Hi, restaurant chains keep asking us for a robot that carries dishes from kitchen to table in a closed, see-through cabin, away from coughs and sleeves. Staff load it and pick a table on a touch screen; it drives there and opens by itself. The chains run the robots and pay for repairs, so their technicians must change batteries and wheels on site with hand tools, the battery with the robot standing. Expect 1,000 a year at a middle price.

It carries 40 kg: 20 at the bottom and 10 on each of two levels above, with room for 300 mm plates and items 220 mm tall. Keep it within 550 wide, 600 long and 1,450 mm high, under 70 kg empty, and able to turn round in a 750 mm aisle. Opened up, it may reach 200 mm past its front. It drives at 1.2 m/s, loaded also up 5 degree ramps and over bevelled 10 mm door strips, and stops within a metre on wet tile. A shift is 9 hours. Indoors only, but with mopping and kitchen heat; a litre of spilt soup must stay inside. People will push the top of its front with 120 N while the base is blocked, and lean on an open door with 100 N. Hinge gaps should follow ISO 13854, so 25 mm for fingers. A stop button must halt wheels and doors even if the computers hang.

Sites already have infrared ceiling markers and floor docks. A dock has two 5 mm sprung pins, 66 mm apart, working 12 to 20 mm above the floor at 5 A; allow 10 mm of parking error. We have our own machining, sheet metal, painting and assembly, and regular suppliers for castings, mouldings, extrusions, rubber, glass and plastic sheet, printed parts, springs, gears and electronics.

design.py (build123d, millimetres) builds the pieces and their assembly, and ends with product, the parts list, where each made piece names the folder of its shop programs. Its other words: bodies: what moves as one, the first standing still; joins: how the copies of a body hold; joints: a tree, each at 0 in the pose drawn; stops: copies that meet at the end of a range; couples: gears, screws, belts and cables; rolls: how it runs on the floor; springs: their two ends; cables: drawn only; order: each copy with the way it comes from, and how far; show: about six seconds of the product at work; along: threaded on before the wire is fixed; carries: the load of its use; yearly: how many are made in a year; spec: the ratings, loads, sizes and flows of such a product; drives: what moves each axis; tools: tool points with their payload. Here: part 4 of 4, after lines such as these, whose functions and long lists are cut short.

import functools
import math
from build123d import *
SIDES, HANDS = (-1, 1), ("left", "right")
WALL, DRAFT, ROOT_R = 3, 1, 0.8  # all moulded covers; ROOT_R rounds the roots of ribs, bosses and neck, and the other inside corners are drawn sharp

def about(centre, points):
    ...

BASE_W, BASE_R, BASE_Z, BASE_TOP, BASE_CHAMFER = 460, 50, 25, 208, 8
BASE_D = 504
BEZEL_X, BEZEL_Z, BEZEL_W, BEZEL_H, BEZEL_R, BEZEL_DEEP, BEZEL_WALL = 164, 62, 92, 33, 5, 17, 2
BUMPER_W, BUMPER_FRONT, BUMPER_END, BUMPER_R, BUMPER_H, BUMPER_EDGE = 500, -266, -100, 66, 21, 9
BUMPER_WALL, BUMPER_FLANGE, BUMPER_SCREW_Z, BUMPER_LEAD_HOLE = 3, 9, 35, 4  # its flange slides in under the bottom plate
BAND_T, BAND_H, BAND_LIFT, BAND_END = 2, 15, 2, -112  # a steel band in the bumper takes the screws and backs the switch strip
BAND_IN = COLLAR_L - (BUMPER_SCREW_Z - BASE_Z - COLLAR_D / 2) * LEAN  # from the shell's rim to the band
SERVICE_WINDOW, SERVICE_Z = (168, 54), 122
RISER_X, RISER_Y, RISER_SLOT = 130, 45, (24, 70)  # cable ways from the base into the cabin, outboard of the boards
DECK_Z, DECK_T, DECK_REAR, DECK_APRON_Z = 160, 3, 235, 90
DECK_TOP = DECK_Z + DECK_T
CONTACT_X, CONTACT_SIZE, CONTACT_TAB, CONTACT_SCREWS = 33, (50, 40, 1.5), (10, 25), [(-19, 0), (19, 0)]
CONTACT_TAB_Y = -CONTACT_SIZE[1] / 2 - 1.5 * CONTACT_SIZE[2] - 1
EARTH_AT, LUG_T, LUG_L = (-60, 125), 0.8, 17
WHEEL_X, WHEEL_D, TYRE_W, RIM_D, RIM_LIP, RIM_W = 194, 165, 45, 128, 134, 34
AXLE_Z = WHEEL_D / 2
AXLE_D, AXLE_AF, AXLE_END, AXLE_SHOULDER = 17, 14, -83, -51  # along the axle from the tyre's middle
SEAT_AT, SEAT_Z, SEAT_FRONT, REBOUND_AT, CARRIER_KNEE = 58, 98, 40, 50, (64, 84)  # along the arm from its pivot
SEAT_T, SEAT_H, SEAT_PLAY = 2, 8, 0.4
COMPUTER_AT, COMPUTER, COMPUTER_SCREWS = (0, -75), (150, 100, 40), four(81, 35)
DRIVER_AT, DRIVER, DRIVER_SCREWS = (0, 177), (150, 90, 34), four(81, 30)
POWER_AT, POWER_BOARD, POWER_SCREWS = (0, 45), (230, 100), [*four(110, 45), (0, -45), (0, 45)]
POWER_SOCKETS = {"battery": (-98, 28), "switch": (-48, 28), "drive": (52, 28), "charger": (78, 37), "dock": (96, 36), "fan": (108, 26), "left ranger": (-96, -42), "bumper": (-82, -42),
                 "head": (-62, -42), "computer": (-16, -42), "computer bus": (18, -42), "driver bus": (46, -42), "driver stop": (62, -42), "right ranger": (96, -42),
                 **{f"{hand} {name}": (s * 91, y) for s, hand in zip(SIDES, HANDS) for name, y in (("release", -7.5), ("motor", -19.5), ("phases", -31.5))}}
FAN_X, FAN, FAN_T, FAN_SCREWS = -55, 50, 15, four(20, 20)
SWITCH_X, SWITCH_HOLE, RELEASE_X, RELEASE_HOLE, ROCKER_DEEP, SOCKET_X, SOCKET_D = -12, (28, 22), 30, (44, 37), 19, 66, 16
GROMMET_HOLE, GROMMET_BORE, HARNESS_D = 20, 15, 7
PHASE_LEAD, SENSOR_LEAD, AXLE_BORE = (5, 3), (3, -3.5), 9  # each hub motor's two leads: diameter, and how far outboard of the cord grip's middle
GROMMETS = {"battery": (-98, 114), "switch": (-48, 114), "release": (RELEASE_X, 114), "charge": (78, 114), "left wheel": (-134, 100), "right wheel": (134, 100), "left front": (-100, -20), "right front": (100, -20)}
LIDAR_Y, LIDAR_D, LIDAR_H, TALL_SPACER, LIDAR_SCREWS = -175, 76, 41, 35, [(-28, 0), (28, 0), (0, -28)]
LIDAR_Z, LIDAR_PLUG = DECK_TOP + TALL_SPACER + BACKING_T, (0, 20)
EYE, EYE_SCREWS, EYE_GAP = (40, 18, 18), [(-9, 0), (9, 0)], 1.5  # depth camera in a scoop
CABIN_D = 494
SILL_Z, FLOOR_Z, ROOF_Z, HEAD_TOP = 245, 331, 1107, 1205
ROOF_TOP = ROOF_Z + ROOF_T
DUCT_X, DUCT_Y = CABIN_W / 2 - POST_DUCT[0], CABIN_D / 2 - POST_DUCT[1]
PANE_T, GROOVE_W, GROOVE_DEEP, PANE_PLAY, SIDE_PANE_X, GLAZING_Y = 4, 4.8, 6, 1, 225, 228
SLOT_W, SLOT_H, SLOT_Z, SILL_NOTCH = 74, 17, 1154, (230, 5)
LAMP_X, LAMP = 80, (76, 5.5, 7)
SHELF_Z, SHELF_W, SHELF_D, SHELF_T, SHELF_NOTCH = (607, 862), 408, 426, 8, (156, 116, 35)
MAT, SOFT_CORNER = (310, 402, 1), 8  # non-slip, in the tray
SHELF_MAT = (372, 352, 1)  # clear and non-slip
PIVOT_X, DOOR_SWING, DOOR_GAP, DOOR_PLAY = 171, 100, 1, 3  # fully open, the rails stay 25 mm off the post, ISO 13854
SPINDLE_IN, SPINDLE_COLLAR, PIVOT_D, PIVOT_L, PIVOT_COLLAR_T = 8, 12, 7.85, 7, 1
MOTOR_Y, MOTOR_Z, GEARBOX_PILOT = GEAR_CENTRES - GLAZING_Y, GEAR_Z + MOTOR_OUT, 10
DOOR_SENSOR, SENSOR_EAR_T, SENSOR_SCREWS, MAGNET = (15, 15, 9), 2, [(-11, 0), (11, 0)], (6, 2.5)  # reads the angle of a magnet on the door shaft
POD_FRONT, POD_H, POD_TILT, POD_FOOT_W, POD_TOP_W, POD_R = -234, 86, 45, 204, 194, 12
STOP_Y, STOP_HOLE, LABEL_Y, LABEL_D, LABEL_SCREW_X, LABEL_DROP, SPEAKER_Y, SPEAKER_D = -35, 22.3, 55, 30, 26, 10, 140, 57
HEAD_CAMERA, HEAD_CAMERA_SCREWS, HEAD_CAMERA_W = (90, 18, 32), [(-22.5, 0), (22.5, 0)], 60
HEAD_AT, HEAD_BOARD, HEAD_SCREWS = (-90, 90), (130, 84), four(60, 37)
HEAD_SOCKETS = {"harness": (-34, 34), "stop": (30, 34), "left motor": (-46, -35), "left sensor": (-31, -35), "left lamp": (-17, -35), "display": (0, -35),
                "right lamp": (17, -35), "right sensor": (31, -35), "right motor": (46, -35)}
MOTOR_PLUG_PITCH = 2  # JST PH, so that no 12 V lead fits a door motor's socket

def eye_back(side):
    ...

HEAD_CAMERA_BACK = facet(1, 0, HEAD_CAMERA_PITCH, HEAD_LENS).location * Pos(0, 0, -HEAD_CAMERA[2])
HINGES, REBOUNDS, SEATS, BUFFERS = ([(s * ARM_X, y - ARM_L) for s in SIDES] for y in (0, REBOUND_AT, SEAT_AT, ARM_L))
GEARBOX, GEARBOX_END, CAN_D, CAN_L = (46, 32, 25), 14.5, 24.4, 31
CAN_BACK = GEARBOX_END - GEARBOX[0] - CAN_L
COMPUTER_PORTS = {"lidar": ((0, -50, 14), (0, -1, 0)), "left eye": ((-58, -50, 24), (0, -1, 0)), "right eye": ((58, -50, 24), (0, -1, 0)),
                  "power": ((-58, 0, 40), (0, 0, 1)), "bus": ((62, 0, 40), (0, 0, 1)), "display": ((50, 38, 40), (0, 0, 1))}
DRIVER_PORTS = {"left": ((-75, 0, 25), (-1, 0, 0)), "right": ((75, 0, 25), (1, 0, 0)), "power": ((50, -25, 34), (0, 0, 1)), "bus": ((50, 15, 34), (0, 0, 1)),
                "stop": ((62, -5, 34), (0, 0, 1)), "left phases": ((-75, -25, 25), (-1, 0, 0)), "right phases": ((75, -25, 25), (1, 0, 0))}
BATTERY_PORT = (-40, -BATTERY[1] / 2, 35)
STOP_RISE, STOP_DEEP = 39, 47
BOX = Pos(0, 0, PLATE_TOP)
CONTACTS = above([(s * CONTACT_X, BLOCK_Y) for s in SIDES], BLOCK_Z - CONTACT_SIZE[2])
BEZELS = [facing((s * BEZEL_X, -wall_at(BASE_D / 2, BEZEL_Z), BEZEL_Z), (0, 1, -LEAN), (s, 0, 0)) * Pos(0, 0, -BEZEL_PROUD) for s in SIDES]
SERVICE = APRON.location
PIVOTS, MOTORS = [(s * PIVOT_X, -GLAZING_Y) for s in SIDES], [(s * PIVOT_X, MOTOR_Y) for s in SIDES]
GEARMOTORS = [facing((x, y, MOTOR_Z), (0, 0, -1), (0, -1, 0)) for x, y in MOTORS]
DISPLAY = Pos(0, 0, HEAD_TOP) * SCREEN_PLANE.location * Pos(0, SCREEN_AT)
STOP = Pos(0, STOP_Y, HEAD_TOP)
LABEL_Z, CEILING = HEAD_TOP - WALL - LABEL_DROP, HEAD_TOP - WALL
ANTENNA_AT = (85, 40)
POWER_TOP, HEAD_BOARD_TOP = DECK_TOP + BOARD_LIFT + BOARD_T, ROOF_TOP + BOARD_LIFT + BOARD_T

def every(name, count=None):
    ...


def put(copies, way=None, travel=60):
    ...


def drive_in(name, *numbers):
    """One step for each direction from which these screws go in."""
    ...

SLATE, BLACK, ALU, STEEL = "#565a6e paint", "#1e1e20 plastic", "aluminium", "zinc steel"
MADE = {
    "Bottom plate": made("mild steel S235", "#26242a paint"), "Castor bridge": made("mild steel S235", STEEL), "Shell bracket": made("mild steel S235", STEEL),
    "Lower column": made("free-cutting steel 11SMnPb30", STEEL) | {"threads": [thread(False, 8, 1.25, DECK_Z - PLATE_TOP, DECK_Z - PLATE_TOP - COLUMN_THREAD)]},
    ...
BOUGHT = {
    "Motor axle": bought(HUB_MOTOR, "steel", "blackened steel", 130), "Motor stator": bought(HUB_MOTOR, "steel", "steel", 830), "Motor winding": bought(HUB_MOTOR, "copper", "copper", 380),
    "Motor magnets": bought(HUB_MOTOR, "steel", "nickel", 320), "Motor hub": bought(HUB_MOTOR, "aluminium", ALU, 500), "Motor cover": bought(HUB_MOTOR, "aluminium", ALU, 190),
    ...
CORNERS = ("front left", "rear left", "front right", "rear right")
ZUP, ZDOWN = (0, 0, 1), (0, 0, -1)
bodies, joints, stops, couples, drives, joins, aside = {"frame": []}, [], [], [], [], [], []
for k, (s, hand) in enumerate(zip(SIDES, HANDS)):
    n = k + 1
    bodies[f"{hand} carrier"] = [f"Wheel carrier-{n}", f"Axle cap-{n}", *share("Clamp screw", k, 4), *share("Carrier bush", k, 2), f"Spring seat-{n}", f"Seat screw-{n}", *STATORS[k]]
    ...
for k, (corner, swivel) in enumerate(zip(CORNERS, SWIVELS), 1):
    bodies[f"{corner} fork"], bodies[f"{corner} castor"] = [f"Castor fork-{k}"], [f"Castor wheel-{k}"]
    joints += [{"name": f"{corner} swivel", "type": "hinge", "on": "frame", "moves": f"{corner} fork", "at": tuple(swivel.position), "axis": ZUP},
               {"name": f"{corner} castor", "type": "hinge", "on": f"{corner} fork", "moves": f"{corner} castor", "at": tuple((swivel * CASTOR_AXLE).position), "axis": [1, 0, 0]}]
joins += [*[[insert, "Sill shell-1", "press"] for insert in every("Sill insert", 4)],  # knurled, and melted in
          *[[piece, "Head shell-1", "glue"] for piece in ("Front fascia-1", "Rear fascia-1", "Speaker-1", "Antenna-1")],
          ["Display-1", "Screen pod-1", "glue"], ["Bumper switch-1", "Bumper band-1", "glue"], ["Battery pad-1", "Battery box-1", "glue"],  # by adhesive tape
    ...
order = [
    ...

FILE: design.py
    # Each door is stood in its floor bush at a slant, swung in under the roof on to its stops, and caught by its spindle.
    *[step for hand in HANDS for step in (
        {"put": [f"@{hand} leaf"], "turn": {"at": [0, -GLAZING_Y - SPINDLE_COLLAR / 2, FLOOR_Z - 1.5], "axis": [1, 0, 0], "angle": 2}, "path": [[0, -0.26, 7.4], [0, -60, 0]]}, put(f"@{hand} spindle", ZUP, 30))],
    put("@left door drive", ZUP, 30), put("@right door drive", ZUP, 30), *drive_in("Mount screw"), put(every("Door magnet", 2), ZUP, 10), put(every("Door sensor", 2), ZUP, 30), *drive_in("Sensor screw"),
    put("@head", ZUP, 100), *drive_in("Head screw"),
    # Battery and base covers go in last, on level screws. With the robot standing, the front cover comes off with its bumper, its three leads are unplugged, and the pack slides out.
    put("Battery-1", (0, -1, 0), 390), put("Battery gate-1", (0, -1, 0), 20), *drive_in("Gate screw"),
    put("@front cover", (0, -1, 0), 170), put("@rear cover", (0, 1, 0), 380), *drive_in("Shell screw"),
]


def lead(d, finish, *corners, starts_on="frame"):
    """A cable through these corners, each rounded to over three diameters; its first point and first bend move with starts_on."""
    points = [Vector(*c) for c in corners]
    ways = [(b - a).normalized() for a, b in zip(points, points[1:])]
    through = [(points[0], ways[0])]
    for p, a, b in zip(points[1:], ways, ways[1:]):
        reach = 3.3 * d * math.tan(math.radians(a.get_angle(b)) / 2)
        through += [(p - a * reach, a), (p + b * reach, b)]
    through.append((points[-1], ways[-1]))
    return {"d": d, "finish": finish, "through": [[starts_on if k < 3 else "frame", [round(v, 2) for v in p], [round(v, 4) for v in way]] for k, (p, way) in enumerate(through)]}


def rise(at, z0, z1):
    x, y, *_ = at
    return (x, y, z0), (x, y, z1)


def from_power(name, z, pin=(0, 0)):
    return rise(Vector(POWER_AT) + POWER_SOCKETS[name] + pin, POWER_TOP, z)


def from_head(name, z, pin=(0, 0)):
    return rise(Vector(HEAD_AT) + HEAD_SOCKETS[name] + pin, HEAD_BOARD_TOP, z)


def through_deck(name, z0, z1, dx=0, dy=0):
    return rise(about(GROMMETS[name], [(dx, dy)])[0], z0, z1)


def into(place, at, way, run):
    """The last straight of a cable, which ends at this point of a placed unit."""
    return tuple((place * Pos(Vector(*at) + Vector(*way) * run)).position), tuple((place * Pos(*at)).position)


def into_computer(name, run):
    at, way = COMPUTER_PORTS[name]
    return into(Pos(*COMPUTER_AT, DECK_TOP), Vector(at) + Vector(way) * 3, way, run)


def into_driver(name, run):
    at, way = DRIVER_PORTS[name]
    return into(Pos(*DRIVER_AT, DECK_TOP), Vector(at) + Vector(way) * 3, way, run)


def into_display(x, z):
    """Up through the head's top, into the back of the screen's computer."""
    bend, end = into(DISPLAY, (x, 20, -24), (0, 0, -1), 24)
    return (bend[0], bend[1], z), bend, end


# Supply rails and what hangs on them:
#   25.9 V, 20 A fuse: battery, fuse, main switch, power board. The charge socket and the dock contacts feed the pack through diodes, and are bled to 0 V until a charger is on them.
#   25.9 V drive rail, 15 A peak, behind relays K2 and K1 in series: wheel driver (both hub motors, 7.5 A each at peak torque) and, behind K8, both door H-bridges (0.65 A stalled, limited to 0.3 A).
#   K2 closes first, and K7 charges the rail through 10 ohms; K1 then closes on a volt or two, and K7 opens. Nothing else bridges K1 or K2. The controller reads the voltage behind each, and won't start with one welded.
#   The stop button's two contacts run by wire to the driver's stop inputs, so that it brakes without controller or bus. The first also holds K8, which cuts the doors at once.
#   Each contact has its own timer, 3.0 s within 3%: the first drops K2, the second K1 and K7. The controller drops them sooner once the wheels stand, or if they don't slow, and must set them again, so that nothing restarts by itself.
#   Loaded, it stops from 1.2 m/s in 0.86 s and 0.5 m, on wet tile in 1.2 s and 0.7 m. Downhill the inertial unit caps the speed to keep those 0.7 m: 0.5 m/s on 5 degrees, which takes 0.9 s dry and 2.8 s wet.
#   The bumper strip runs to the driver's forward limit input and to the controller, and drops no relay: the driver brakes, holds, and will only reverse until the strip is free. The doors stay live.
#   K3 to K6, 16 A, change two phases of each motor over from the driver to a short on the third, so that the short never lies on the driver. They fall back when either timer, the controller or the supply drops out.
#   The short stops the robot, and lets it creep, loaded, at 0.3 to 0.4 m/s on a 5 degree ramp: there is no mechanical brake. Once it stands on a level floor, the controller lifts the short, and staff push it with 10 to 20 N.
#   The short runs through the release switch on the service panel, which frees the wheels without any power. The controller looks for a phase's voltage through it, and won't drive with it open.
#   The charging plug bridges its third pole to ground, which holds K1 and K2 off.
#   Each door runs between two stops, by its angle sensor; if it lags its command, the controller reverses it. Its drive gives 9 N at the door's edge.
#   12 V, 3 A on the power board: computer, fan. 5 V, 1 A: range sensors. 3.3 V: controller, inertial unit, CAN.
#   Head harness: 25.9 V logic, drive rail, ground, CAN pair and both stop loops. 12 V, 2 A on the head board: display with its cameras and speaker, door lamps. 3.3 V: door sensors.
#   Each hub motor has a lead for its three phases, which pass the power board, and one for Hall sensors and encoder, straight to the driver.
#   Lidar and depth cameras hang on the computer's USB; head cameras, speaker and antenna on the display.
RED, DARK, GREY, BLUE, YELLOW = "red rubber", "black rubber", "grey rubber", "blue rubber", "yellow rubber"
APRON_IN, SILL_RUN = DECK_REAR - DECK_T, 296
BATTERY_PLUG = into(BOX, Vector(BATTERY_PORT) - (0, 3), (0, -1, 0), 50)


def up_post(s, z0, z1):
    """From the base through a riser, round the column in the sill, and up a rear post."""
    return *rise((s * RISER_X, RISER_Y), z0, SILL_RUN), (s * 200, 70, SILL_RUN), *rise((s * DUCT_X, DUCT_Y), SILL_RUN, z1)


cables = [
    lead(6, RED, *from_power("battery", 210), *through_deck("battery", 210, 135), (-80, -100, 135), (*BATTERY_PLUG[0][:2], 112), *BATTERY_PLUG),
    lead(5, RED, *from_power("switch", 205), *through_deck("switch", 205, SERVICE_Z), (SWITCH_X, 170, SERVICE_Z), (SWITCH_X, DECK_REAR - ROCKER_DEEP, SERVICE_Z)),
    lead(4, RED, *from_power("charger", 206), *through_deck("charge", 206, SERVICE_Z, -2.5, 4), (SOCKET_X, 190, SERVICE_Z), (SOCKET_X, DECK_REAR - 13, SERVICE_Z)),
    *[lead(2.5, colour, *from_power("dock", z, (0, -2.5 * s)), *through_deck("charge", z, low, *way), (s * CONTACT_X, 165, 90), *into(CONTACTS[k], (0, CONTACT_TAB_Y, CONTACT_TAB[1]), ZUP, 25))
      for k, (s, colour, z, low, way) in enumerate(((-1, DARK, 196, 132, (1, -1)), (1, RED, 200, 100, (4.5, 3))))],
    lead(2, DARK, *from_power("fan", 192), (108, 100, 192), *through_deck("charge", 192, 148, -1, -5), (-15, 150, 148), (-15, APRON_IN - 8, 140), (FAN_X + FAN / 2, APRON_IN - 8, 140)),
    lead(5, RED, *from_power("drive", 222), *into_driver("power", 22)),
    lead(3, GREY, *from_power("driver bus", 232), *into_driver("bus", 32)),
    lead(3, YELLOW, *from_power("driver stop", 227), *into_driver("stop", 27)),
    lead(4, DARK, *from_power("computer", 226), *into_computer("power", 20)),
    lead(3, GREY, *from_power("computer bus", 219), (18, -75, 219), *into_computer("bus", 13)),
    lead(3, DARK, *rise(Vector(0, LIDAR_Y) + LIDAR_PLUG, LIDAR_Z, DECK_TOP + 14), into_computer("lidar", 0)[1]),
    lead(3, GREY, *from_power("bumper", 194), *through_deck("left front", 194, 140, 3, 3), (-97, -150, 130), (-60, -215, 100), (0, -215, BUMPER_SCREW_Z), (0, -BASE_D / 2 - BAND_IN - BAND_T, BUMPER_SCREW_Z)),
    lead(HARNESS_D, DARK, *from_power("head", 228), *up_post(-1, 228, 1158), *from_head("harness", 1158)[::-1]),
    lead(HARNESS_D, BLUE, *into_computer("display", 24)[::-1], *up_post(1, 230, 1151), (110, 100, 1151), (110, -90, 1140), *into_display(45, 1140)),
    lead(3, RED, *from_head("display", 1142), (-45, -40, 1142), *into_display(-40, 1142)),
    lead(3, GREY, *into(HEAD_CAMERA_BACK, (-HEAD_CAMERA[0] / 2, 0, 8), (-1, 0, 0), 16)[::-1], (-55, -180, 1180), *into_display(-15, 1180)),
    lead(3, GREY, (18, LABEL_Y, LABEL_Z - 7), (40, LABEL_Y, LABEL_Z - 7), (40, -70, 1175), *into_display(20, 1175)),
    lead(2, DARK, (14.5, SPEAKER_Y, CEILING - 13), (52, SPEAKER_Y, CEILING - 13), (52, -70, 1168), *into_display(10, 1168)),
    lead(1.5, DARK, (ANTENNA_AT[0], ANTENNA_AT[1], CEILING - 0.5), (*ANTENNA_AT, 1188), (60, -20, 1188), (58, -90, 1188), *into_display(30, 1188)),
    *[lead(1.5, YELLOW, *from_head("stop", z, (pin, 0)), (x, y, z), *into(STOP, (contact, 19 * end, 8 - STOP_DEEP), (0, end, 0), run))
      for pin, x, y, z, contact, end, run in ((3.75, -20, 30, 1150, 5, 1, 20), (1.25, -30, 10, 1153, -5, 1, 14), (-1.25, -30, -70, 1156, -5, -1, 14), (-3.75, -38, -82, 1159, 5, -1, 22))],
    lead(2, STEEL, *[(EARTH_AT[0], EARTH_AT[1] + LUG_L + y, z) for y, z in ((0, BASE_Z - 2.2), (10, BASE_Z - 2.2), (30, 1.1))]),  # a ball chain that trails on the floor against static
]
for k, (s, hand) in enumerate(zip(SIDES, HANDS)):
    port, phases = into_driver(hand, abs(GROMMETS[f"{hand} wheel"][0]) + SENSOR_LEAD[1] - DRIVER[0] / 2 - 3), into_driver(f"{hand} phases", 40)
    phase_axle, sensor_axle = ([(s * x, 0, AXLE_Z + z) for x in (WHEEL_X + AXLE_END, 72)] for z in (-1.75, 2.6))
    cables += [
        lead(PHASE_LEAD[0], DARK, *phase_axle, *through_deck(f"{hand} wheel", 54, 218, s * PHASE_LEAD[1]), *from_power(f"{hand} motor", 218)[::-1], starts_on=f"{hand} carrier"),
        lead(SENSOR_LEAD[0], GREY, *sensor_axle, *through_deck(f"{hand} wheel", 62, port[0][2], s * SENSOR_LEAD[1]), *port, starts_on=f"{hand} carrier"),
        lead(5, DARK, *from_power(f"{hand} phases", 208), (s * 118, 30, 204), (s * 118, 100, 204), *phases),
        lead(4, YELLOW, *from_power(f"{hand} release", 204), *through_deck("release", 204, max(SERVICE_Z, SERVICE_Z - 9 * s), 3 * s), *into(SERVICE, (RELEASE_X, 9 * s, -ROCKER_DEEP), ZDOWN, 40)),
        lead(3, GREY, *from_power(f"{hand} ranger", 190), *through_deck(f"{hand} front", 190, 128, 3 * s, -3), (s * 105, -150, 110), (s * BEZEL_X, -224, 110), *into(BEZELS[k], (0, 0, BEZEL_DEEP - BEZEL_WALL), ZUP, 13)),
        lead(3, GREY, *into(eye_back(s), (s * EYE[0] / 2, 0, 7), (s, 0, 0), 16)[::-1], *into_computer(f"{hand} eye", 30)),
        *[lead(1.5, colour, *from_head(f"{hand} motor", z, (math.copysign(MOTOR_PLUG_PITCH / 2, -s * y), 0)), (s * PIVOT_X, -40, z), *into(GEARMOTORS[k], (CAN_BACK - 8, y, -GEARBOX[2] / 2), (-1, 0, 0), 30)) for colour, y, z in ((RED, -8, 1131), (DARK, 8, 1134))],
        lead(2, GREY, *from_head(f"{hand} sensor", 1148), (s * 130, -60, 1148), (s * 130, -GLAZING_Y, 1148), *rise(PIVOTS[k], 1148, MOTOR_Z + DOOR_SENSOR[2])),
        lead(1.5, DARK, *from_head(f"{hand} lamp", 1128), (s * 65, -10, 1128), (s * 65, -215, ROOF_TOP + 1.6), (s * 65, LAMP[1] / 2 - CABIN_D / 2, ROOF_TOP + 1.6))]

DOORS_OPEN, DOORS_SHUT = ({f"{hand} door": angle for hand in HANDS} for angle in (DOOR_SWING, 0))

product = {
    "name": "Enclosed restaurant delivery robot",
    "yearly": 1000,
    "pieces": {**{name: {"folder": name.lower().replace(" ", "_"), **piece} for name, piece in MADE.items()}, **BOUGHT},
    "bodies": bodies, "joins": joins, "joints": joints, "stops": stops, "couples": couples, "drives": drives,
    "springs": [{"copy": f"Suspension spring-{n}", "from": ["frame", [*at, DECK_Z - SEAT_T]], "to": [f"{hand} carrier", [*at, SEAT_Z + SEAT_T]]} for n, (hand, at) in enumerate(zip(HANDS, SEATS), 1)],
    "rolls": {"along": [0, -1, 0], "wheels": [*[[f"{hand} wheel", f"Tyre-{n}"] for n, hand in enumerate(HANDS, 1)], *[[f"{corner} castor", f"Castor wheel-{n}"] for n, corner in enumerate(CORNERS, 1)]]},
    "tools": [{"on": "Floor mat-1", "at": [0, 0, FLOOR_Z + WALL + MAT[2]], "payload_kg": 20}, *[{"on": f"Shelf mat-{n}", "at": [0, 0, z + SHELF_MAT[2]], "payload_kg": 10} for n, z in enumerate(SHELF_Z, 1)]],
    "carries": [{"on": ["Floor mat-1"], "newtons": 200}, {"on": ["Shelf-1"], "newtons": 100}, {"on": ["Shelf-2"], "newtons": 100}],
    "cables": cables, "order": order,
    "show": [{"move": {"roll": 500}, "seconds": 1.8}, {"move": DOORS_OPEN, "seconds": 2.5}, {"move": DOORS_SHUT, "seconds": 2.5}],
    # The push on the head is what the cabin's frame must bear with the base held. Standing free and empty, it starts to lean on its springs at 36 to 55 N there, against a force that rises all the way, and tips at 67 to 100 N.
    "spec": {"size": [BUMPER_W, BASE_D / 2 - BUMPER_FRONT, HEAD_TOP + POD_H], "grams": 58000, "volts": 25.9, "watts": 52, "run_hours": 9,
             "loads": [{"on": "Head shell-1", "newtons": 120, "way": [0, 1, 0], "at": [0, -CABIN_D / 2, SLOT_Z]}, {"joint": "left door", "newtons": 100}]},
}
